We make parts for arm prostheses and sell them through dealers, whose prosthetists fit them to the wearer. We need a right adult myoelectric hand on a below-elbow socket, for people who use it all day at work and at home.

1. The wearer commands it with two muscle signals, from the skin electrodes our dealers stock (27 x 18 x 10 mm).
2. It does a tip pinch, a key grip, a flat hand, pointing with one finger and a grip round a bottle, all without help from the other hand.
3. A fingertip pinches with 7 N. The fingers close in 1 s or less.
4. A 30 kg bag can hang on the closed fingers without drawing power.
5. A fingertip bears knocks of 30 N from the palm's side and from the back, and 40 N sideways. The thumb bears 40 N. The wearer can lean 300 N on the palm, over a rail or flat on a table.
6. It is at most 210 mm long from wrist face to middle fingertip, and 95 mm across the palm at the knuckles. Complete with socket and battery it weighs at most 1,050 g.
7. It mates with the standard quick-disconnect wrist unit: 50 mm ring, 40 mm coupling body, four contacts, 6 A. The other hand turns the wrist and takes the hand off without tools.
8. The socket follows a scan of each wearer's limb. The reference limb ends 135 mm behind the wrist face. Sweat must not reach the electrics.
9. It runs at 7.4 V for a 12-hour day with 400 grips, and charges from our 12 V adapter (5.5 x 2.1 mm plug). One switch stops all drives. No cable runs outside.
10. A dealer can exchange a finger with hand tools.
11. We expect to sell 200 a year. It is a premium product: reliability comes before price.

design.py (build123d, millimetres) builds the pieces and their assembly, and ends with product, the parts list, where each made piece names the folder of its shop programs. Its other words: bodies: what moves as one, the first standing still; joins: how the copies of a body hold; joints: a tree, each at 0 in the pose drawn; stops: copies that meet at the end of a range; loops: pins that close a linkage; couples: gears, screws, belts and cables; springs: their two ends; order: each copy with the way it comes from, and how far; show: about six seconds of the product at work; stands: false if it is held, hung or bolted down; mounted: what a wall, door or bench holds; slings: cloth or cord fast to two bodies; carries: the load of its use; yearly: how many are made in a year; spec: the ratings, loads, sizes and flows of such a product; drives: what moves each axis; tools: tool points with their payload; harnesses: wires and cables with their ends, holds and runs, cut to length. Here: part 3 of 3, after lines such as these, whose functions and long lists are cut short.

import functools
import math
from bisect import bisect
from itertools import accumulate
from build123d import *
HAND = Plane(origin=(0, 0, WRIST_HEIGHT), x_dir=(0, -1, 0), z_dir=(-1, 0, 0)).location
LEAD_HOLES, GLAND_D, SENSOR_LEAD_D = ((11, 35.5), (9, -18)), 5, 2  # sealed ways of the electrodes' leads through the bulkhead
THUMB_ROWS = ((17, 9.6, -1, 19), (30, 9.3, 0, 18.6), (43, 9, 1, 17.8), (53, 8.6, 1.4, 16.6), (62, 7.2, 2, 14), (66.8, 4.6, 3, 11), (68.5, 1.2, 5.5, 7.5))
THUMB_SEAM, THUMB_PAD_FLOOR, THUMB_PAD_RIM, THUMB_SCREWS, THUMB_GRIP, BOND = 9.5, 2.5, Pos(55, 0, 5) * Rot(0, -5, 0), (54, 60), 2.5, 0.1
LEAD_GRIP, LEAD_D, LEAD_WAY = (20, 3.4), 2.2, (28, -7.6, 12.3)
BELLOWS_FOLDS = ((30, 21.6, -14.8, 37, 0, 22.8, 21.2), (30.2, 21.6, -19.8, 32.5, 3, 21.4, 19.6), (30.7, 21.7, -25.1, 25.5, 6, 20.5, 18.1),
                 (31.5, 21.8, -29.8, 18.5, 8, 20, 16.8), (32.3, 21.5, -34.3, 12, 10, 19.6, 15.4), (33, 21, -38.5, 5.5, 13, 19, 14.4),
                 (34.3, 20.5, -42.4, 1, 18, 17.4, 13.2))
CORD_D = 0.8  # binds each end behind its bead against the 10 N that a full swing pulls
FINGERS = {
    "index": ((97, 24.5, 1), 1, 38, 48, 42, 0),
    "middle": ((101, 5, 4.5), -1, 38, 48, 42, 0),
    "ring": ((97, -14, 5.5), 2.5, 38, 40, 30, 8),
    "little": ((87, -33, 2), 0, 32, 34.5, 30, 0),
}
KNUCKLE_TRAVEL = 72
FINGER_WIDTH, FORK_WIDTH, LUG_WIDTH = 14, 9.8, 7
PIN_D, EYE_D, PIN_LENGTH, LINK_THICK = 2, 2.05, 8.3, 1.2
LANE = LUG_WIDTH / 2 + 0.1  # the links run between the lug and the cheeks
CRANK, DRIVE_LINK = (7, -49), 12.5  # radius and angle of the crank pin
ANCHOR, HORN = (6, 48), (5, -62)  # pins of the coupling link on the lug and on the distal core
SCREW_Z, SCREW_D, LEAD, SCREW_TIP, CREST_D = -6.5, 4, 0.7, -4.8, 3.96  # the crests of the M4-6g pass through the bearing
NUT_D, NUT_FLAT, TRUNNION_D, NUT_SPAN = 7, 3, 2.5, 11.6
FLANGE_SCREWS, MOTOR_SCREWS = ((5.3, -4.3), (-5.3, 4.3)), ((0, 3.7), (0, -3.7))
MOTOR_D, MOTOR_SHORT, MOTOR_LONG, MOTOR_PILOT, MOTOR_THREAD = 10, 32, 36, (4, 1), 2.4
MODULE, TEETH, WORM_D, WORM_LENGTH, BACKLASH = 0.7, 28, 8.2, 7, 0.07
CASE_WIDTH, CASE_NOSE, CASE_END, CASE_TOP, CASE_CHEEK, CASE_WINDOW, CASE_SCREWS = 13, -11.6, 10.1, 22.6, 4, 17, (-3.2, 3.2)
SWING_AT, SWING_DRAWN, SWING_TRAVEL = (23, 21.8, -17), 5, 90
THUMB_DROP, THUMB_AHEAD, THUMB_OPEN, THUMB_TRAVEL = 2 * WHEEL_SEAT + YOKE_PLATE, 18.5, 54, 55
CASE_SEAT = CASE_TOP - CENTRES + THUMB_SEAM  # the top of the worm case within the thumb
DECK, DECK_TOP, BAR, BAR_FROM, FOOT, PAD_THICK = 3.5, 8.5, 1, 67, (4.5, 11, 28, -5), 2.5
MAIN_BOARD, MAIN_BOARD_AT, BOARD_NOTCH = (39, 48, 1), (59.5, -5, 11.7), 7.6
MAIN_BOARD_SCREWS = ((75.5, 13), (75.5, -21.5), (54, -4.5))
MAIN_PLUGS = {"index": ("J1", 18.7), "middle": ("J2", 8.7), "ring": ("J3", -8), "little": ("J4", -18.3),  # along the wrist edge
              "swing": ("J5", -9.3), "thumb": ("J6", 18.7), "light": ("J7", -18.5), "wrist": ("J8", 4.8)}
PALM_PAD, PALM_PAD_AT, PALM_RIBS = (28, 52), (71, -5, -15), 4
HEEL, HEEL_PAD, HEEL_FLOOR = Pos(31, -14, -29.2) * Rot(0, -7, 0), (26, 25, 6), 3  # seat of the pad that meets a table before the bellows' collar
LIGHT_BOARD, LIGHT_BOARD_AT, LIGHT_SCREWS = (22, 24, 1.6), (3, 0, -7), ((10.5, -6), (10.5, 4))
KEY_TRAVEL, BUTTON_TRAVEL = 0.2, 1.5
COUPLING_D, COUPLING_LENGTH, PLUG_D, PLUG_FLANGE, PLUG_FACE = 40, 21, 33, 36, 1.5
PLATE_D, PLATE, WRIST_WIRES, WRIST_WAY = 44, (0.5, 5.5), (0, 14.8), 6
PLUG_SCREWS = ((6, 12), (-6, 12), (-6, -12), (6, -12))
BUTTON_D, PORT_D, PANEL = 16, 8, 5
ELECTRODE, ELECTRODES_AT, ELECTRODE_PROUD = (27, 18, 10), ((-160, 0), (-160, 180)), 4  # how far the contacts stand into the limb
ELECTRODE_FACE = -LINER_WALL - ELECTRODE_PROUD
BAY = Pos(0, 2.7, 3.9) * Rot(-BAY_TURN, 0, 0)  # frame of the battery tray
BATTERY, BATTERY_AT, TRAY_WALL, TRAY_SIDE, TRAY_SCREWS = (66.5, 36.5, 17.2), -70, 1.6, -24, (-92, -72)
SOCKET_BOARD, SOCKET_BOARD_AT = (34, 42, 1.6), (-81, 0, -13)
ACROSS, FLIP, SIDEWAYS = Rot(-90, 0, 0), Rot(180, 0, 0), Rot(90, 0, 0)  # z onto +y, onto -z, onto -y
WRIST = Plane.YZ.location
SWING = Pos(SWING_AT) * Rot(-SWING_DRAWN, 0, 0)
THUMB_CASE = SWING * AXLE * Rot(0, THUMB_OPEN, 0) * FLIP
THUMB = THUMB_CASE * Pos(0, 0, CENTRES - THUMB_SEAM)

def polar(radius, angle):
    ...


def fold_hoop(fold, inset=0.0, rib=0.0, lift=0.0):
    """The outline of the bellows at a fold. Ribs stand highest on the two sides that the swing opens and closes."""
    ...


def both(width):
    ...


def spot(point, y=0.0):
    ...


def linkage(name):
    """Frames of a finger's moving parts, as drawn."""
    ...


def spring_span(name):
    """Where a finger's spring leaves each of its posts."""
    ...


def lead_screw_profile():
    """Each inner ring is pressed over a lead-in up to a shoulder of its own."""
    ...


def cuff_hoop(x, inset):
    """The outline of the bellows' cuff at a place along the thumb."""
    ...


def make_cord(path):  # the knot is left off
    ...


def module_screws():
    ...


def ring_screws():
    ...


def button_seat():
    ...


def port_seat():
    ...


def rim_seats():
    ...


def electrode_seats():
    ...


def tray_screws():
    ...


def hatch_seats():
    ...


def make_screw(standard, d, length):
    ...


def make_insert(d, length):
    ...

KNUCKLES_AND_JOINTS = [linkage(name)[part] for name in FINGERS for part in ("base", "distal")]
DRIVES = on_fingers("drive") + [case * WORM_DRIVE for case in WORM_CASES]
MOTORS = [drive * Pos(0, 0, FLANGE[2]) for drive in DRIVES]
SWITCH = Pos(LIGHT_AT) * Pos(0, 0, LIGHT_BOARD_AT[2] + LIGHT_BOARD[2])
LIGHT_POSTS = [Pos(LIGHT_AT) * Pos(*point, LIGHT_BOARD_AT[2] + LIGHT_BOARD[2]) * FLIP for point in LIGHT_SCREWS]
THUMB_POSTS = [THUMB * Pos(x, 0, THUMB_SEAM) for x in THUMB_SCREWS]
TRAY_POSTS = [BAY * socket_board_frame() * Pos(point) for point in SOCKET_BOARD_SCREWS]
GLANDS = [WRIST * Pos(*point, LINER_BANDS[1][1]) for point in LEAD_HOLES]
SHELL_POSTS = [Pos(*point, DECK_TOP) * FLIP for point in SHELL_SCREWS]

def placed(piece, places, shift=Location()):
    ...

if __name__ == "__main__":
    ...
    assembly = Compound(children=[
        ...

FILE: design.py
        HAND * make_cord(fold_hoop(BELLOWS_FOLDS[0], -0.3, lift=-0.45)),  # Collar cord-1
        HAND * THUMB * make_cord(cuff_hoop(THUMB_ROWS[0][0] - CORD_D / 2, -0.1)),  # Cuff cord-1
        *placed(make_screw("ISO10642", 2.5, 6), module_screws() + [THUMB * Pos(x, 0, CASE_SEAT + PAD_THICK) for x in CASE_SCREWS]),  # Module screw
        *placed(short_screw := make_screw("ISO7045", 2, 4), KNUCKLES_AND_JOINTS, SIDEWAYS * Pos(0, 0, FINGER_WIDTH / 2)),  # Short screw
        *placed(short_screw, [Pos(*point, MAIN_BOARD_AT[2] + MAIN_BOARD[2]) for point in MAIN_BOARD_SCREWS]),  # Short screw
        *placed(short_screw, LIGHT_POSTS, Pos(0, 0, LIGHT_BOARD[2])),  # Short screw
        *placed(short_screw, TRAY_POSTS, Pos(0, 0, SOCKET_BOARD[2])),  # Short screw
        *placed(make_screw("ISO7045", 2, 5), THUMB_POSTS, Pos(0, 0, THUMB_GRIP)),  # Thumb screw
        *placed(make_screw("ISO4762", 2, 12), SHELL_POSTS, Pos(0, 0, DECK_TOP - DECK + 3)),  # Shell screw
        *placed(make_insert(2, 3), THUMB_POSTS + TRAY_POSTS + LIGHT_POSTS + SHELL_POSTS),  # Insert
    ])


# ================================================================ the product
def pt(x=0.0, y=0.0, z=0.0, frame=Location()):
    """A point of the hand frame, or of a frame within it, in the product's frame."""
    return [round(v, 4) for v in (HAND * frame * Pos(x, y, z)).position]


def way(x, y, z, frame=Location()):
    return [round(v, 6) for v in ((HAND * frame * Pos(x, y, z)).position - (HAND * frame).position).normalized()]


def moves(*shifts):
    return [[round(a - b, 3) for a, b in zip(pt(*shift), pt())] for shift in shifts]


def some(piece, *numbers):
    return [f"{piece}-{n}" for n in numbers]


def put(copies, direction=None, travel=25):
    return {"put": [copies] if isinstance(copies, str) else copies, **({"from": direction, "travel": travel} if direction else {})}


def each(copies, frames, travel=15):
    """Steps that bring each copy in along the z of its own frame."""
    return [put(copy, way(0, 0, 1, frame), travel) for copy, frame in zip(copies, frames)]


def group(name, *steps):
    return {"group": name, "steps": list(steps)}


def hinge(name, on, moved, frame, axis=(0, 1, 0), **more):
    return {"name": name, "type": "hinge", "on": on, "moves": moved, "at": pt(frame=frame), "axis": way(*axis, frame), **more}


def slide(name, on, frame, axis, **more):
    return {**hinge(name, on, name, frame, axis, **more), "type": "slide"}


bodies = {
    "socket": ["Outer socket-1"],
    "palm": ["Chassis-1", "Wrist plug-1", "Wrist plate-1", "Cable bush-1", "Back shell-1", "Palm shell-1", "Palm pad-1", "Heel pad-1", "Light ring-1",
             "Light board-1", "Mode switch-1", "Main board-1", "Bellows-1", "Collar cord-1", *some("Deck grommet", 1, 2), *some("Thumb bush", 1, 2),
             *some("Wrist screw", *range(1, 8)), *some("Module screw", *range(1, 11)),
             *some("Short screw", *range(9, 14)), *some("Shell screw", 1, 2, 3), *some("Insert", *range(7, 12))],
    "mode key": ["Mode key-1", "Switch plunger-1"],
    "power button": ["Button lens-1"],
    "thumb carrier": ["Thumb carrier-1", "Swing wheel-1", "Flexion wheel-1", *some("Thumb axle", 1, 2)],
    "thumb": ["Thumb back-1", "Thumb cover-1", "Thumb pad-1", "Cuff cord-1", *some("Thumb bush", 3, 4), *some("Module screw", 11, 12), *some("Thumb screw", 1, 2), *some("Insert", 1, 2)],
}
# The wrist's range stops short of the full turn at which its coupling lets the hand go; the mode key isn't held but returned,
# by the spring inside its switch
joints = [hinge("wrist", "socket", "palm", Location(), (1, 0, 0), range=[-165, 165], holds_by=["Wrist coupling-1", "Wrist plug-1"]),
          slide("mode key", "palm", SWITCH, (0, 0, -1), range=[0, KEY_TRAVEL], holds_by=["Mode switch-1", "Switch plunger-1"]),
          slide("power button", "socket", button_seat(), (0, 0, -1), range=[0, BUTTON_TRAVEL], holds_by=["Power button-1", "Button lens-1"])]
joins, loops, couples, drives, springs, stops, built_aside = [], [], [], [], [], [], []


def add_drive(n, name, body, housing, spindle, motor, shaft):
    """Motor, flange, bearings and spindle of drive n; gives the steps that fit them to their housing."""
    frame, flange, spacer, screws = DRIVES[n - 1], f"Motor flange-{n}", f"Thrust spacer-{n}", some("Flange screw", 2 * n - 1, 2 * n)
    back, ahead, worm = way(0, 0, 1, frame), way(0, 0, -1, frame), n - len(FINGERS)
    motor_screws = some("Motor screw", 2 * n - 1, 2 * n)
    rings = lambda kind, k: [f"{kind} inner ring-{k}", f"{kind} outer ring-{k}"]
    washers = lambda kind, *numbers: [[f"{kind} shaft washer-{k}", f"{kind} housing washer-{k}"] for k in numbers]
    rear, front = rings("Bearing", n), rings("Nose bearing", worm) if worm > 0 else rings("Bearing", n + len(DRIVES))
    thrusts = washers("Thrust", 2 * worm - 1, 2 * worm) if worm > 0 else washers("Finger thrust", n)
    turning, fixed = zip(rear, front, *thrusts)
    bodies[body] += [housing, motor, flange, spacer, *screws, *motor_screws, *fixed]
    bodies[name] = [spindle, shaft, *turning]
    joints.append(hinge(name, body, name, frame, (0, 0, 1)))
    joins.extend([inner, spindle, "press"] for inner, _ in (rear, front))  # by a sleeve that bears on both rings
    built_aside.append(group(name, put(spindle), *map(put, thrusts, (ahead, back)), put(spacer, back), put(rear, back), put(front, ahead)))
    built_aside.append(group(f"{name} motor", put(flange), put([motor, shaft], back), put(motor_screws, ahead)))
    return [put(f"@{name}", back, 30), put(f"@{name} motor", back), put(screws, back, 45)]

def add_finger(n, name, segment, link, core, cover, spring):
    frames, drawn = linkage(name), FINGERS[name][5]
    base, proximal, distal = frames["base"], f"{name} proximal", f"{name} distal"
    near, far = way(0, 1, 0, base), way(0, -1, 0, base)
    housing, screw, nut, crank, pad = (f"{piece}-{n}" for piece in ("Knuckle housing", "Lead screw", "Drive nut", "Crank pin", "Finger pad"))
    rods, pivots, ends = (some(piece, 2 * n - 1, 2 * n) for piece in ("Drive link", "Pivot pin", "Short screw"))
    bushes, (anchor, horn) = some("Pivot bush", *range(4 * n - 3, 4 * n + 1)), some("Link pin", n, n + 4)
    motor, posts = [f"Finger gearmotor-{n}", f"Finger motor shaft-{n}"], [f"Spring post-{n}", f"Cheek post-{n}"]
    bodies["palm"] += [anchor, *bushes[:2]]
    bodies.update({proximal: [segment, crank, pad, spring, posts[1], *pivots, *ends], distal: [core, cover, horn, *bushes[2:]],
                   f"{name} coupling link": [link, posts[0]], f"{name} drive links": rods, f"{name} nut": [nut]})
    joins.extend([[bush, seat, "press"] for bush, seat in zip(bushes, (housing, housing, core, core))])
    joins.extend([pin, segment, "press"] for pin in (crank, posts[1], *pivots))  # pins go in wet with sealant, which keeps sweat out of the bare bores
    joins.extend([[anchor, housing, "press"], [horn, core, "press"], [posts[0], link, "stake"], [cover, core, "overmould"], [pad, segment, "glue"]])
    joints.extend([
        hinge(f"{name} knuckle", "palm", proximal, base, range=[-drawn, KNUCKLE_TRAVEL - drawn]),
        hinge(f"{name} middle joint", proximal, distal, frames["distal"]),
        hinge(f"{name} coupling link", "palm", f"{name} coupling link", frames["coupling link"] * Pos(0, LANE + LINK_THICK / 2)),
        slide(f"{name} nut", "palm", frames["nut"], (1, 0, 0)),
        hinge(f"{name} drive links", f"{name} nut", f"{name} drive links", frames["nut"]),
    ])
    fit_drive = add_drive(n, f"{name} screw", "palm", housing, screw, *motor)
    loops.extend([
        {"between": [f"{name} drive links", proximal], "at": pt(frame=frames["proximal"] * spot(polar(*CRANK))), "axis": near},
        {"between": [f"{name} coupling link", distal], "at": pt(frame=frames["distal"] * spot(polar(*HORN), LANE + LINK_THICK / 2)), "axis": near},
    ])
    stops.extend({"joint": f"{name} knuckle", "at": angle - drawn, "between": [segment, housing]} for angle in (0, KNUCKLE_TRAVEL))  # homed on the open one
    couples.append({"follows": f"{name} screw", "drive": f"{name} nut", "ratio": 360 / LEAD, "between": [screw, nut]})
    # At its rated 0.8 A the motor's 1.8 mNm x 36 x 0.8 on a greased screw of 32% pulls the nut with 149 N. Less the spring, that is 0.83 N m at
    # both ends of the stroke and 1 N m in a pinch, at 50 degrees a second. At the 1 A limit it gives 1.06 N m; running free, it closes in 0.9 s.
    # It opens the finger with 0.45 N m, as the collar then slides on the bronze spacer. Unpowered, the screw holds the finger both ways.
    drives.append({"joint": f"{name} knuckle", "by": motor, "rated": 0.8, "peak": 1.05, "speed": 80})
    rear, front = spring_span(name)
    springs.append({"copy": spring, "from": [f"{name} coupling link", pt(*rear)], "to": [proximal, pt(*front)]})
    below = way(0, 0, -1, frames["proximal"])
    built_aside.extend([  # the cover is moulded on its core, not pushed on
        group(f"{name} link", put(link), put(posts[0], far)),
        group(f"{name} tip", put(core), put(cover, way(1, 0, 0, frames["distal"]), 50), put(bushes[2], near), put(bushes[3], far), put(horn, far),
              put(f"@{name} link", near)),
        group(f"{name} finger", put(segment), put(posts[1], far), put(f"@{name} tip", way(1, 0, -1, frames["proximal"]), 40), put(pivots[1], near), put(ends[1], far)),
        group(f"{name} nut", put(nut), put(rods[0], near), put(rods[1], far)),
        group(f"{name} module", put(housing), put(bushes[0], near), put(bushes[1], far), put(f"@{name} nut", way(1, 0, 0, base)), *fit_drive,
              put(f"@{name} finger", way(1, 0, 0.15, base)), put(pivots[0], near), put(ends[0], far), put(anchor, far), put(crank, far),
              put(spring, below), put(pad, below)),
    ])


add_finger(1, "index", "Proximal segment-1", "Coupling link-1", "Distal core-1", "Finger cover-1", "Finger spring-1")
add_finger(2, "middle", "Proximal segment-2", "Coupling link-2", "Distal core-2", "Finger cover-2", "Finger spring-2")
add_finger(3, "ring", "Proximal segment-3", "Coupling link-3", "Short distal core-1", "Ring finger cover-1", "Finger spring-3")
add_finger(4, "little", "Short proximal segment-1", "Short coupling link-1", "Short distal core-2", "Little finger cover-1", "Short finger spring-1")

joints += [hinge("thumb swing", "palm", "thumb carrier", SWING, (1, 0, 0), range=[0, SWING_TRAVEL]),
           hinge("thumb flexion", "thumb carrier", "thumb", THUMB_CASE, range=[0, THUMB_TRAVEL])]
swing_motor, thumb_motor = ["Swing gearmotor-1", "Swing motor shaft-1"], ["Thumb gearmotor-1", "Thumb motor shaft-1"]
fit_swing = add_drive(5, "swing worm", "palm", "Worm case-1", "Worm-1", *swing_motor)
fit_flexion = add_drive(6, "flexion worm", "thumb", "Worm case-2", "Worm-2", *thumb_motor)
couples += [{"follows": "swing worm", "drive": "thumb swing", "ratio": -TEETH, "between": ["Worm-1", "Swing wheel-1"]},
            {"follows": "flexion worm", "drive": "thumb flexion", "ratio": TEETH, "between": ["Worm-2", "Flexion wheel-1"]}]
stops += [{"joint": "thumb swing", "at": SWING_TRAVEL, "between": ["Thumb carrier-1", "Worm case-1"]},
          {"joint": "thumb flexion", "at": 0, "between": ["Worm case-2", "Thumb carrier-1"]}]
# The rated 1.8 mNm x 49 x 0.8 or 100 x 0.72, x 28 on greased worms of 40%, gives 0.79 and 1.45 N m; the speeds are those of a free thumb.
# The throated teeth bear along lines: a full grip presses their flanks with 330 to 470 MPa and bends a tooth with under 105 MPa.
drives += [{"joint": "thumb swing", "by": swing_motor, "rated": 0.7, "peak": 0.8, "speed": 120},
           {"joint": "thumb flexion", "by": thumb_motor, "rated": 1.3, "peak": 1.5, "speed": 60}]
joins += [
    *([f"Thumb bush-{n}", f"Worm case-{(n + 1) // 2}", "press"] for n in range(1, 5)),
    *([axle, "Thumb carrier-1", "press"] for axle in some("Thumb axle", 1, 2)),
    ["Thumb pad-1", "Thumb cover-1", "glue"], ["Mode switch-1", "Light board-1", "solder"], ["Palm pad-1", "Palm shell-1", "glue"], ["Heel pad-1", "Palm shell-1", "glue"],
    ["Bellows-1", "Palm shell-1", "press"], ["Collar cord-1", "Bellows-1", "tie"],
    ["Cuff cord-1", "Thumb back-1", "tie"],  # with the bellows' cuff between them
    ["Light ring-1", "Back shell-1", "glue"], ["Wrist ring-1", "Outer socket-1", "glue"], *([copy, "Chassis-1", "press"] for copy in some("Deck grommet", 1, 2)),
    ["Cable bush-1", "Wrist plate-1", "press"], ["Battery-1", "Battery tray-1", "glue"], ["Bulkhead seal-1", "Inner socket-1", "press"],
    *(join for n in (1, 2) for join in ([f"Electrode-{n}", f"Electrode mount-{n}", "press"], [f"Electrode mount-{n}", "Inner socket-1", "snap"],
                                        [f"Lead gland-{n}", "Inner socket-1", "press"])),
    *([copy, "Inner socket-1", "press"] for copy in some("Rim insert", 1, 2, 3)),  # these, the hatch's and the tray's are knurled and melted in
    *([copy, "Outer socket-1", "press"] for copy in some("Hatch insert", 1, 2)),
    *([copy, "Battery tray-1", "press"] for copy in some("Tray insert", 1, 2) + some("Insert", 3, 4, 5, 6)),
    *([copy, "Thumb cover-1", "glue"] for copy in some("Insert", 1, 2)), *([copy, "Back shell-1", "glue"] for copy in some("Insert", *range(7, 12))),
]

AHEAD, BEHIND, BACK, PALM = way(1, 0, 0), way(-1, 0, 0), way(0, 0, 1), way(0, 0, -1)
order = [
    *built_aside,
    group("flexion drive", put("Worm case-2"), *each(some("Thumb bush", 3, 4), (THUMB * ACROSS, THUMB * SIDEWAYS)), *fit_flexion, put("Flexion wheel-1", way(0, 0, -1, THUMB))),
    group("thumb drives", put("Worm case-1"), put("Thumb bush-1", AHEAD), put("Thumb bush-2", BEHIND), *fit_swing, put("Swing wheel-1", PALM),
          put("Thumb carrier-1", way(0, 0, -1, SWING)), put("Thumb axle-2", BEHIND), put("@flexion drive", way(0, 0, -1, SWING), 30), put("Thumb axle-1", way(0, 1, 0, SWING))),
    group("thumb cover", put("Thumb cover-1"), put(some("Insert", 1, 2), way(0, 0, 1, THUMB)), put("Thumb pad-1", way(0, 0, -1, THUMB))),
    group("light board", put("Light board-1"), put(["Mode switch-1", "Switch plunger-1"], BACK)),
    group("back shell", put("Back shell-1"), put(some("Insert", *range(7, 12)), PALM, 30), put("Light ring-1", PALM, 30), put("Mode key-1", PALM, 30),
          put("@light board", PALM, 30), put(some("Short screw", 12, 13), PALM, 30)),
    group("palm shell", put("Palm shell-1"), put("Palm pad-1", PALM), put("Heel pad-1", way(0, 0, -1, HEEL))),
    group("hand", put("Chassis-1"), put(some("Deck grommet", 1, 2), BACK),
          put("Wrist plate-1", BEHIND), put(some("Wrist screw", 1, 2, 3), BEHIND),
          put(["Wrist plug-1", "Wrist coupling-1"], BEHIND), put(some("Wrist screw", 4, 5, 6, 7), AHEAD, 15), put("Cable bush-1", AHEAD, 10),  # both halves of the wrist stay mated
          *(step for n, name in enumerate(FINGERS) for step in (put(f"@{name} module", PALM, 30), put(some("Module screw", 2 * n + 1, 2 * n + 2), BACK))),
          put("@thumb drives", PALM, 30), put(some("Module screw", 9, 10), BACK), put("Main board-1", BACK), put(some("Short screw", 9, 10, 11), BACK),
          put("@back shell", BACK, 40), {"put": ["@palm shell"], "path": moves((0, 0, -25), (3, -2, -9), (41, 0, -46))},
          put(some("Shell screw", 1, 2, 3), PALM, 40), put("Thumb back-1", way(0, 0, 1, THUMB)), put(some("Module screw", 11, 12), way(0, 0, 1, THUMB)),
          put("@thumb cover", way(0, 0, -1, THUMB), 15), put(some("Thumb screw", 1, 2), way(0, 0, 1, THUMB)), put("Bellows-1", way(1, 0, 0, THUMB), 100),
          {"put": ["Collar cord-1"], "in_place": "tied"}, {"put": ["Cuff cord-1"], "in_place": "tied"}),
    group("supply", put("Battery tray-1"), *each(some("Tray insert", 1, 2), tray_screws()), put(some("Insert", 3, 4, 5, 6), way(0, 0, -1, BAY)),
          put("Socket board-1", way(0, 0, -1, BAY)), put(some("Short screw", 14, 15, 16, 17), way(0, 0, -1, BAY)), put("Battery-1", way(0, 0, 1, BAY))),
    *(group(f"electrode {n}", put(f"Electrode mount-{n}"), put(f"Electrode-{n}", way(0, 0, -1, seat))) for n, seat in enumerate(electrode_seats(), 1)),
    group("inner socket", put("Inner socket-1"), *each(some("Rim insert", 1, 2, 3), rim_seats()), put("Bulkhead seal-1", AHEAD), put(some("Lead gland", 1, 2), AHEAD),
          *each(["@electrode 1", "@electrode 2"], [seat * FLIP for seat in electrode_seats()])),
    put("Outer socket-1"), *each(some("Hatch insert", 1, 2), hatch_seats()), put("Wrist ring-1", AHEAD, 30),
    put(["Power button-1", "Button lens-1"], way(0, 0, 1, button_seat())), put("Button nut-1", way(0, 0, -1, button_seat()), 8),
    put("Charging port-1", way(0, 0, 1, port_seat())), put("Port nut-1", way(0, 0, -1, port_seat()), 10),
    put("@supply", way(-1, 0.06, 0.04), 220), *each(some("Tray screw", 1, 2), tray_screws()),
    put("@hand", AHEAD, 40), *each(some("Ring screw", 1, 2), [WRIST * at for at in ring_screws()]),
    {"put": ["@inner socket"], "path": moves((-11, 1, 0.3), (-6, 0.6, 0.2), (-103, 10, 8))}, *each(some("Rim screw", 1, 2, 3), rim_seats()),
    put("Socket hatch-1", way(0, 0, -1, BAY)), *each(some("Hatch screw", 1, 2), hatch_seats()),  # panel nuts and all plugs are reached through it
]


def made(material, finish, *names, **more):
    return {name: {"folder": name.lower().replace(" ", "_"), "material": material, "finish": finish, **more} for name in names}


def thread(male, d, pitch, z0, z1, at=Location()):
    return {"male": male, "d": d, "pitch": pitch, "from": list((at * Pos(0, 0, z0)).position), "to": list((at * Pos(0, 0, z1)).position)}


def gearmotor(name, ratio, grams):
    unit = {"bought": f"coreless gear motor 10 mm, 7.4 V, 30000 rpm free, rated 1.8 mNm at 0.8 A and 17700 rpm for 20% duty, planetary head {ratio}:1, magnetic encoder",
            "material": "steel", "finish": "steel"}
    threads = [thread(False, 1.6, 0.35, 0, MOTOR_THREAD, Pos(point)) for point in MOTOR_SCREWS]
    return {f"{name} gearmotor": {**unit, "grams": grams, "threads": threads}, f"{name} motor shaft": {**unit, "grams": 0.3}}


def bearing(size, *parts):
    return {name: {"bought": size, "material": "steel", "finish": "steel", "grams": grams} for name, grams in parts}


WRIST_UNIT = "quick-disconnect prosthetic wrist unit with ball lock, 1 Nm detent brake and 4-band coaxial slip ring, 6 A"
BUTTON_UNIT = "latching push button switch 16 mm, white LED ring, 12 V 0.5 A"
pieces = {
    **made("nylon CF", "#1b1a1c paint", "Outer socket", "Socket hatch"),  # carbon-filled, as they carry a lean
    **made("PETG", "#2a2a2e paint", "Inner socket"),
    **made("PETG", "#2a2a2e plastic", "Battery tray"),
    **made("resin", "#434147 paint", "Back shell", "Palm shell", "Mode key"),  # the resin covers must stay under 55 C
    **made("resin", "#4b4b55 paint", "Thumb cover"),
    **made("aluminium 7075-T6", "#4b4b55 paint", "Thumb back"),
    **made("resin", "#35e85a plastic", "Light ring"),
    **made("silicone", "#3d3a3e rubber", "Finger cover", "Ring finger cover", "Little finger cover"),
    **made("silicone", "#9a9a9e rubber", "Electrode mount"),
    **made("rubber NBR", "#3d3a3e rubber", "Thumb pad"),
    **made("rubber NBR", "#343236 rubber", "Finger pad", "Palm pad", "Heel pad"),
    **made("silicone", "#48464a rubber", "Bellows", flexible=True),
    **made("aluminium 7075-T6", "aluminium", "Motor flange", "Wrist plate"),
    **made("aluminium 7075-T6", "#70737d anodised aluminium", "Chassis", "Knuckle housing", "Worm case", "Thumb carrier"),
    **made("aluminium 7075-T6", "#252529 anodised aluminium", "Proximal segment", "Short proximal segment", "Distal core", "Short distal core"),
    **made("aluminium 6061-T6", "aluminium", "Wrist ring"),
    **made("stainless steel 420", "stainless steel", "Lead screw", threads=[thread(True, SCREW_D, LEAD, lead_screw_profile()[-3][1], lead_screw_profile()[-1][1])]),
    **made("phosphor bronze", "bronze", "Drive nut", threads=[thread(False, SCREW_D, LEAD, *both(NUT_D), WRIST)]),
    **made("phosphor bronze", "bronze", "Pivot bush", "Thumb bush", "Thrust spacer"),
    **made("phosphor bronze", "bronze", "Swing wheel", "Flexion wheel", folder="worm_wheel"),
    **made("stainless steel 420", "stainless steel", "Pivot pin", "Link pin", "Crank pin", "Cheek post", "Thumb axle", "Worm"),
    **made("stainless steel 304", "stainless steel", "Spring post", set=True),
    **made("stainless spring steel 301", "stainless steel", "Drive link", "Coupling link", "Short coupling link"),
    **made("stainless steel 304", "stainless steel", "Finger spring", "Short finger spring"),
    **made("FR4", "green plastic", "Main board", "Light board", "Socket board"),
    **gearmotor("Finger", 36, 14), **gearmotor("Swing", 49, 14), **gearmotor("Thumb", 100, 16),
    **bearing("ball bearing 617/4, 4x7x2", ("Bearing inner ring", 0.08), ("Bearing outer ring", 0.17)),
    **bearing("ball bearing 618/3, open, 3x7x2", ("Nose bearing inner ring", 0.08), ("Nose bearing outer ring", 0.24)),
    **bearing("thrust ball bearing F5-10M, 5x10x4, grooved races", ("Finger thrust shaft washer", 0.8), ("Finger thrust housing washer", 0.45)),
    **bearing("thrust ball bearing F4-9M, 4x9x4, grooved races", ("Thrust shaft washer", 0.7), ("Thrust housing washer", 0.4)),
    "Motor screw": {"bought": "countersunk screw ISO 7046 M1.6x3, cross recess", "material": "stainless steel 316", "finish": "stainless steel", "grams": 0.06,
                    "threads": [thread(True, 1.6, 0.35, -0.7, -3)]},
    "Wrist coupling": {"bought": WRIST_UNIT, "material": "steel", "finish": "steel", "grams": 40, "threads": [thread(False, 3, 0.5, -3, -6.5, at) for at in ring_screws()]},
    "Wrist plug": {"bought": WRIST_UNIT, "material": "steel", "finish": "steel", "grams": 60,
                   "threads": [thread(False, 3, 0.5, PLUG_FACE, PLUG_FACE - 5.5, Pos(point)) for point in PLUG_SCREWS]},
    "Cable bush": {"bought": "rubber cable grommet, push-in, 6 x 5", "material": "rubber", "finish": "black rubber", "grams": 0.06},
    "Deck grommet": {"bought": "rubber cable grommet, oval, push-in, 9 x 11", "material": "rubber", "finish": "black rubber", "grams": 0.12},
    "Lead gland": {"bought": "silicone rubber sealing grommet, push-in, for a 5 mm hole and 2 mm cable", "material": "rubber", "finish": "black rubber", "grams": 0.17},
    "Bulkhead seal": {"bought": "O-ring 65x2, EPDM 50 Shore A", "material": "rubber", "finish": "black rubber", "grams": 0.75},
    "Battery": {"bought": "lithium-ion battery pack, two flat cells, 7.4 V 2200 mAh, with protection circuit, 60 C cut-out and 10 k thermistor (B 3380)", "material": "plastic", "finish": "blue plastic", "grams": 88},
    "Electrode": {"bought": "myoelectric electrode sensor 27x18x10, 5 to 16 V, 90 to 450 Hz, potted case", "material": "plastic", "finish": "light grey plastic", "grams": 4.4},
    **{name: {"bought": "tactile switch B3U-1000P, 12 V 50 mA", "material": "plastic", "finish": "black plastic", "grams": grams}
       for name, grams in (("Mode switch", 0.02), ("Switch plunger", 0.002))},
    "Power button": {"bought": BUTTON_UNIT, "material": "steel", "finish": "chrome", "grams": 9, "threads": [thread(True, BUTTON_D, 1, 0, -8)]},
    "Button lens": {"bought": BUTTON_UNIT, "material": "plastic", "finish": "white plastic", "grams": 0.5},
    "Button nut": {"bought": "panel nut M16x1", "material": "brass", "finish": "chrome", "grams": 2, "threads": [thread(False, BUTTON_D, 1, 0, -2)]},
    "Charging port": {"bought": "panel jack socket 5.5x2.1, metal, M8x1, 30 V 5 A", "material": "brass", "finish": "chrome", "grams": 4, "threads": [thread(True, PORT_D, 1, 0, -8)]},
    "Port nut": {"bought": "panel nut M8x1", "material": "brass", "finish": "chrome", "grams": 1, "threads": [thread(False, PORT_D, 1, 0, -2)]},
    # Screws are A4-80. Those that go into aluminium or steel are set with threadlocker.
    **{name: {"bought": size, "finish": "stainless steel"} for name, size in {
        "Rim screw": "ISO7380 M4x8", "Ring screw": "ISO7380 M3x6", "Tray screw": "ISO7380 M3x8", "Hatch screw": "ISO7380 M3x6",
        "Wrist screw": "ISO10642 M3x8", "Module screw": "ISO10642 M2.5x6", "Flange screw": "ISO4762 M1.6x5", "Shell screw": "ISO4762 M2x12",
        "Short screw": "ISO7045 M2x4", "Thumb screw": "ISO7045 M2x5"}.items()},
    **{name: {"bought": "braided polyester lacing cord 0.8 mm", "material": "fabric", "finish": "#48464a plastic", "grams": 0.05} for name in ("Collar cord", "Cuff cord")},
    "Insert": {"bought": "INSERT M2x3"}, "Tray insert": {"bought": "INSERT M3x4"}, "Hatch insert": {"bought": "INSERT M3x4"}, "Rim insert": {"bought": "INSERT M4x4"},
}


MOTOR_AMPS = 0.8
GRIP_AMPS = 5 * MOTOR_AMPS  # the thumb swings before the digits close


def plug(on, ref):
    return {"board": f"{on} board-1", "ref": ref, "keyed": "by the length of its lead and a coloured sleeve"}


def lead(on, frame, at, out, row=(0, 1, 0), pitch=0.8):
    return {"on": on, "by": "lead", "at": pt(*at, frame), "out": way(*out, frame), "row": way(*row, frame), "pitch": pitch}


def harness(name, after, socket, unit, via, size, cores, holds=None):
    """One lead from a board's plug to a unit. via: free lengths, holds and points of the hand frame; cores: net, colour, amps."""
    return {"name": name, "after": after, "ends": {"plug": socket, "unit": unit}, "holds": holds or {},
            "runs": [["plug", *(pt(*stop) if isinstance(stop, tuple) else stop for stop in via), "unit"]],
            "wires": [[net, f"plug.{n}", f"unit.{n}", f"{size} silicone {colour}", amps] for n, (net, colour, amps) in enumerate(cores, 1)]}


def motor_harness(name, unit, *via, holds=None):
    net = name.upper()
    cores = ((f"{net}_M1", "red", MOTOR_AMPS), (f"{net}_M2", "white", MOTOR_AMPS), ("+3V3", "blue", 0.01), ("GND", "black", 0.01), (f"{net}_A", "yellow", 0.001), (f"{net}_B", "green", 0.001))
    return harness(f"{name.title()} motor lead", "Short screw-9", plug("Main", MAIN_PLUGS[name][0]), unit, via, "AWG30", cores, holds)


def finger_lead(n):
    return lead(f"Finger gearmotor-{n}", MOTORS[n - 1], (0, 0, MOTOR_SHORT), (0, 0, 1), (1, 0, 0))


def electrode_harness(n, ref, *via):
    """A round cable, sealed in its gland in the bulkhead, and plugged at the hatch."""
    unit = lead(f"Electrode-{n}", electrode_seats()[n - 1], (ELECTRODE[0] / 2, 0, ELECTRODE_FACE + ELECTRODE[2] - 1.4), (1, 0, 0))
    cores = (("SENSOR", "red"), (f"EMG{n}", "white"), ("GND", "black"))
    return {"name": f"Electrode lead {n}", "after": "@electrode 2",
            "ends": {"plug": {**plug("Socket", ref), "after": "Rim screw-3", "fitted_in_place": True}, "unit": unit},
            "holds": {"gland": {"by": f"Lead gland-{n}", "at": pt(0, 0, -2.5, GLANDS[n - 1]), "along": BEHIND}},
            "runs": [["plug", *(pt(*stop) if isinstance(stop, tuple) else stop for stop in via), "unit"]],
            "cables": [{"kind": "3x0.05 silicone cable", "d": SENSOR_LEAD_D, "from": "plug", "to": "unit",
                        "cores": [[net, str(k), str(k), colour, 0.001] for k, (net, colour) in enumerate(cores, 1)]}]}


# Rails: CELL, 7.4 V from the battery, fused at 5 A slow; CHARGE, 12 to 19 V 0.8 A from an adapter on the port, to the charger U1 of the socket board, which
# fills the pack to 8.4 V at 1 A while its thermistor reads 0 to 40 C; SENSOR, 7.2 V 2 mA, filtered for the electrodes; VBAT, 7.4 V, 4 A in a full grip and
# 5.7 A at most, switched by Q1 of the socket board, through the wrist's slip ring to J8; +3V3, 80 mA, from U5 of the main board.
# Motors, 0.8 A at rated torque, limited to 1 A (fingers) or 0.83 A (thumb), each on one lead with its encoder: index and thumb on U2 (J1, J6), middle and
# swing on U3 (J2, J5), ring and little on U4 (J3, J4). Screws and worms lock themselves, so there are no brakes, and a grip is held with the motors off.
# Encoders, mode key, light, both electrodes and the battery's voltage go to U1: the light blinks under 6.8 V, and under 6.4 V the hand will only open.
# The power button and a plugged-in adapter each open Q1, which cuts all drives.
harnesses = [
    motor_harness("index", finger_lead(1), 33, (33, 15, 10.6), (32, 20, 10.6), (34, 23.5, 5), (31, 23.5, -1)),
    motor_harness("middle", finger_lead(2), 20, (32.5, 4.5, 6), (33, 5.5, 0)),
    motor_harness("ring", finger_lead(3), 20, (32.5, -13.5, 6), (30.5, -16, 1.5)),
    motor_harness("little", finger_lead(4), 38, (31, -24, 10.3), (23, -28.5, 9.5), (18.5, -31.5, 2)),
    motor_harness("swing", lead("Swing gearmotor-1", MOTORS[4], (0, -6.1, MOTOR_SHORT - 3), (0, 0, -1), (1, 0, 0)),
                  37, (33, -12, 14), (32.5, -7.5, 8), (31.5, -8, 0), (29.5, -14, -3.5)),
    motor_harness("thumb", lead("Thumb gearmotor-1", MOTORS[5], (0, 6.1, MOTOR_LONG - 3), (0, 0, -1), (1, 0, 0)),
                  25, (33, 11, 14), (33, 6.5, 7), (31, 9, 2), "deck", 63, (44, 13, 1), (46, 13, -7), (47, 19, -16), (47.2, 21, -24), (47.2, 20.5, -35), pt(13, 0, -1, THUMB), "neck", 29, pt(34, -4.6, 5.6, THUMB),
                  holds={"deck": {"tie": "Chassis-1", "at": pt(35, 13, DECK - 1.2), "along": AHEAD},
                         "neck": {"by": "Thumb cover-1", "after": "Thumb cover-1", "at": pt(LEAD_GRIP[0], 0, LEAD_GRIP[1], THUMB), "along": way(1, 0, 0, THUMB)}}),
    harness("Wrist lead", "Short screw-9", {**plug("Main", MAIN_PLUGS["wrist"][0]), "fitted_in_place": True},
            lead("Wrist plug-1", WRIST, (*WRIST_WIRES, PLUG_FACE), (0, 0, 1), (1, 0, 0)),
            (39, (22, 1, 13)), "AWG24", (*[("VBAT", "red", GRIP_AMPS / 2)] * 2, *[("GND", "black", GRIP_AMPS / 2)] * 2, ("EMG1", "white", 0.001), ("EMG2", "yellow", 0.001))),
    harness("Light lead", "Short screw-9", plug("Main", MAIN_PLUGS["light"][0]), plug("Light", "J1"), (56, (30, -21, 13), (22, -21, 11), (19, -26, 11), (24, -30, 11.5), (28, -26, 15), (23, -20, 16)), "AWG30",
            (("LIGHT", "green", 0.02), ("KEY", "white", 0.001), ("GND", "black", 0.02))),
    harness("Battery lead", "Battery-1", plug("Socket", "J1"), lead("Battery-1", BAY, (BATTERY_AT - BATTERY[0] / 2, 0, 2), (-1, 0, 0), pitch=1.8),
            (36, pt(-116, 0, -7, BAY)), "AWG22", (("CELL", "red", GRIP_AMPS), ("GND", "black", GRIP_AMPS), ("NTC", "white", 0.001))),
    harness("Coupling lead", "Tray screw-2", plug("Socket", "J2"), lead("Wrist coupling-1", BAY, (-COUPLING_LENGTH, 0, 6), (-1, 0, 0), pitch=1.8),
            (84, pt(-45, 0, -16, BAY), pt(-30, 9, -14, BAY), pt(-29, 17, 0, BAY), pt(-30, 10, 10, BAY)), "AWG22",
            (("EMG1", "white", 0.001), ("EMG2", "yellow", 0.001), ("GND", "black", GRIP_AMPS), ("VBAT", "red", GRIP_AMPS))),
    harness("Button lead", "Tray screw-2", plug("Socket", "J3"), lead("Power button-1", button_seat(), (1 - BUTTON_D / 2, 0, -9.5), (-1, 0, 0)),
            (90, (-113, 9, -13), (-118, 14, 5), (-108, 12, 22)), "AWG30", (("ON", "yellow", 0.001), ("GND", "black", 0.001), ("LAMP", "red", 0.005), ("GND", "black", 0.005))),
    harness("Charging lead", "Tray screw-2", plug("Socket", "J4"), lead("Charging port-1", port_seat(), (-3.25, 0, -11), (-1, 0, 0), pitch=2.5),
            (110, (-112, -13, -6), (-113, -6, 12), (-95, -1, 17), (-80, 3, 17)), "AWG26", (("CHARGE", "red", 0.8), ("GND", "black", 0.8))),
    electrode_harness(1, "J5", 86, (-110, 22, -10), (-114, 26, 8), (-114, 20, 28), "gland", 16),
    electrode_harness(2, "J6", 52, (-112, -14, -4), (-116, -3, -13), "gland", 17),
]


def grip(index=0, middle=0, ring=0, little=0, swing=0, thumb=0, wrist=0, seconds=1.0):
    angles = {f"{name} knuckle": angle - FINGERS[name][5] for name, angle in zip(FINGERS, (index, middle, ring, little))}
    return {"move": {**angles, "thumb swing": swing, "thumb flexion": thumb, "wrist": wrist}, "seconds": seconds}


covers = [*some("Finger cover", 1, 2), "Ring finger cover-1", "Little finger cover-1"]
segments = [*some("Proximal segment", 1, 2, 3), "Short proximal segment-1"]
product = {
    "name": "Myoelectric prosthetic hand on a below-elbow socket",
    "yearly": 200,
    "pieces": pieces, "bodies": bodies, "joins": joins, "joints": joints, "stops": stops, "loops": loops, "couples": couples, "springs": springs, "drives": drives,
    "slings": [["Bellows-1", "palm", "thumb"]],
    # Each digit drives against the 7 N of a tip pinch. The 30 kg of the hook hang on the locked screws with the motors off:
    # they stand under spec as a moment on each knuckle. The palm bears as much when the wearer leans on it.
    "tools": [*({"on": cover, "at": pt(FINGERS[name][3] - 6, 0, -12, linkage(name)["distal"]), "payload_kg": 0.7} for name, cover in zip(FINGERS, covers)),
              {"on": "Thumb pad-1", "at": pt(57, 0, -2, THUMB), "payload_kg": 0.7}, {"on": "Palm pad-1", "at": pt(*PALM_PAD_AT[:2], -30), "payload_kg": 30}],
    "order": order, "harnesses": harnesses,
    "show": [
        {"move": {"power button": BUTTON_TRAVEL}, "seconds": 0.2}, {"move": {"power button": 0}, "seconds": 0.2}, {"light": True, "seconds": 0.2},
        grip(50, 56, 72, 72, swing=6, thumb=22.5),  # tip pinch
        grip(swing=90, wrist=-60),  # flat hand
        grip(72, 72, 72, 72, swing=54, thumb=51, wrist=-60),  # key grip
        grip(0, 72, 72, 72, swing=90, wrist=90, seconds=1.2),  # pointing
        grip(ring=8),
        grip(36, 36, 42, 46, thumb=20),  # round a bottle
        grip(ring=8, seconds=0.8),
    ],
    "carries": [{"on": segments, "newtons": 300, "way": AHEAD}, {"on": segments, "newtons": 150, "way": BACK}],  # a bag on the hanging arm; lifting palm up
    "stands": False, "mounted": ["Inner socket-1"],
    "spec": {
        "grams": 1030,  # estimate: 530 for the hand, 500 for the socket with battery, electrodes and coupling
        "volts": 7.4, "run_hours": 12,
        "work": [{"drive": "index knuckle", "by": "motor", "out": "index middle joint", "travel": 90, "newtons": 450, "rated": 800}],
        "loads": [*({"on": "Finger cover-1", "newtons": 30, "way": push} for push in (BACK, PALM)), {"on": "Finger cover-1", "newtons": 40, "way": way(0, -1, 0)},  # knocks
                  *({"on": "Thumb pad-1", "newtons": 40, "way": way(*push, THUMB)} for push in ((0, 0, 1), (0, 1, 0))),
                  *({"on": pad, "newtons": 300, "way": BACK} for pad in ("Palm pad-1", "Heel pad-1")),  # leaning on a rail, and on a table
                  *({"joint": f"{name} knuckle", "newton_metres": 2.7} for name in FINGERS)],  # the hook: 75 N at each middle joint
    },
}
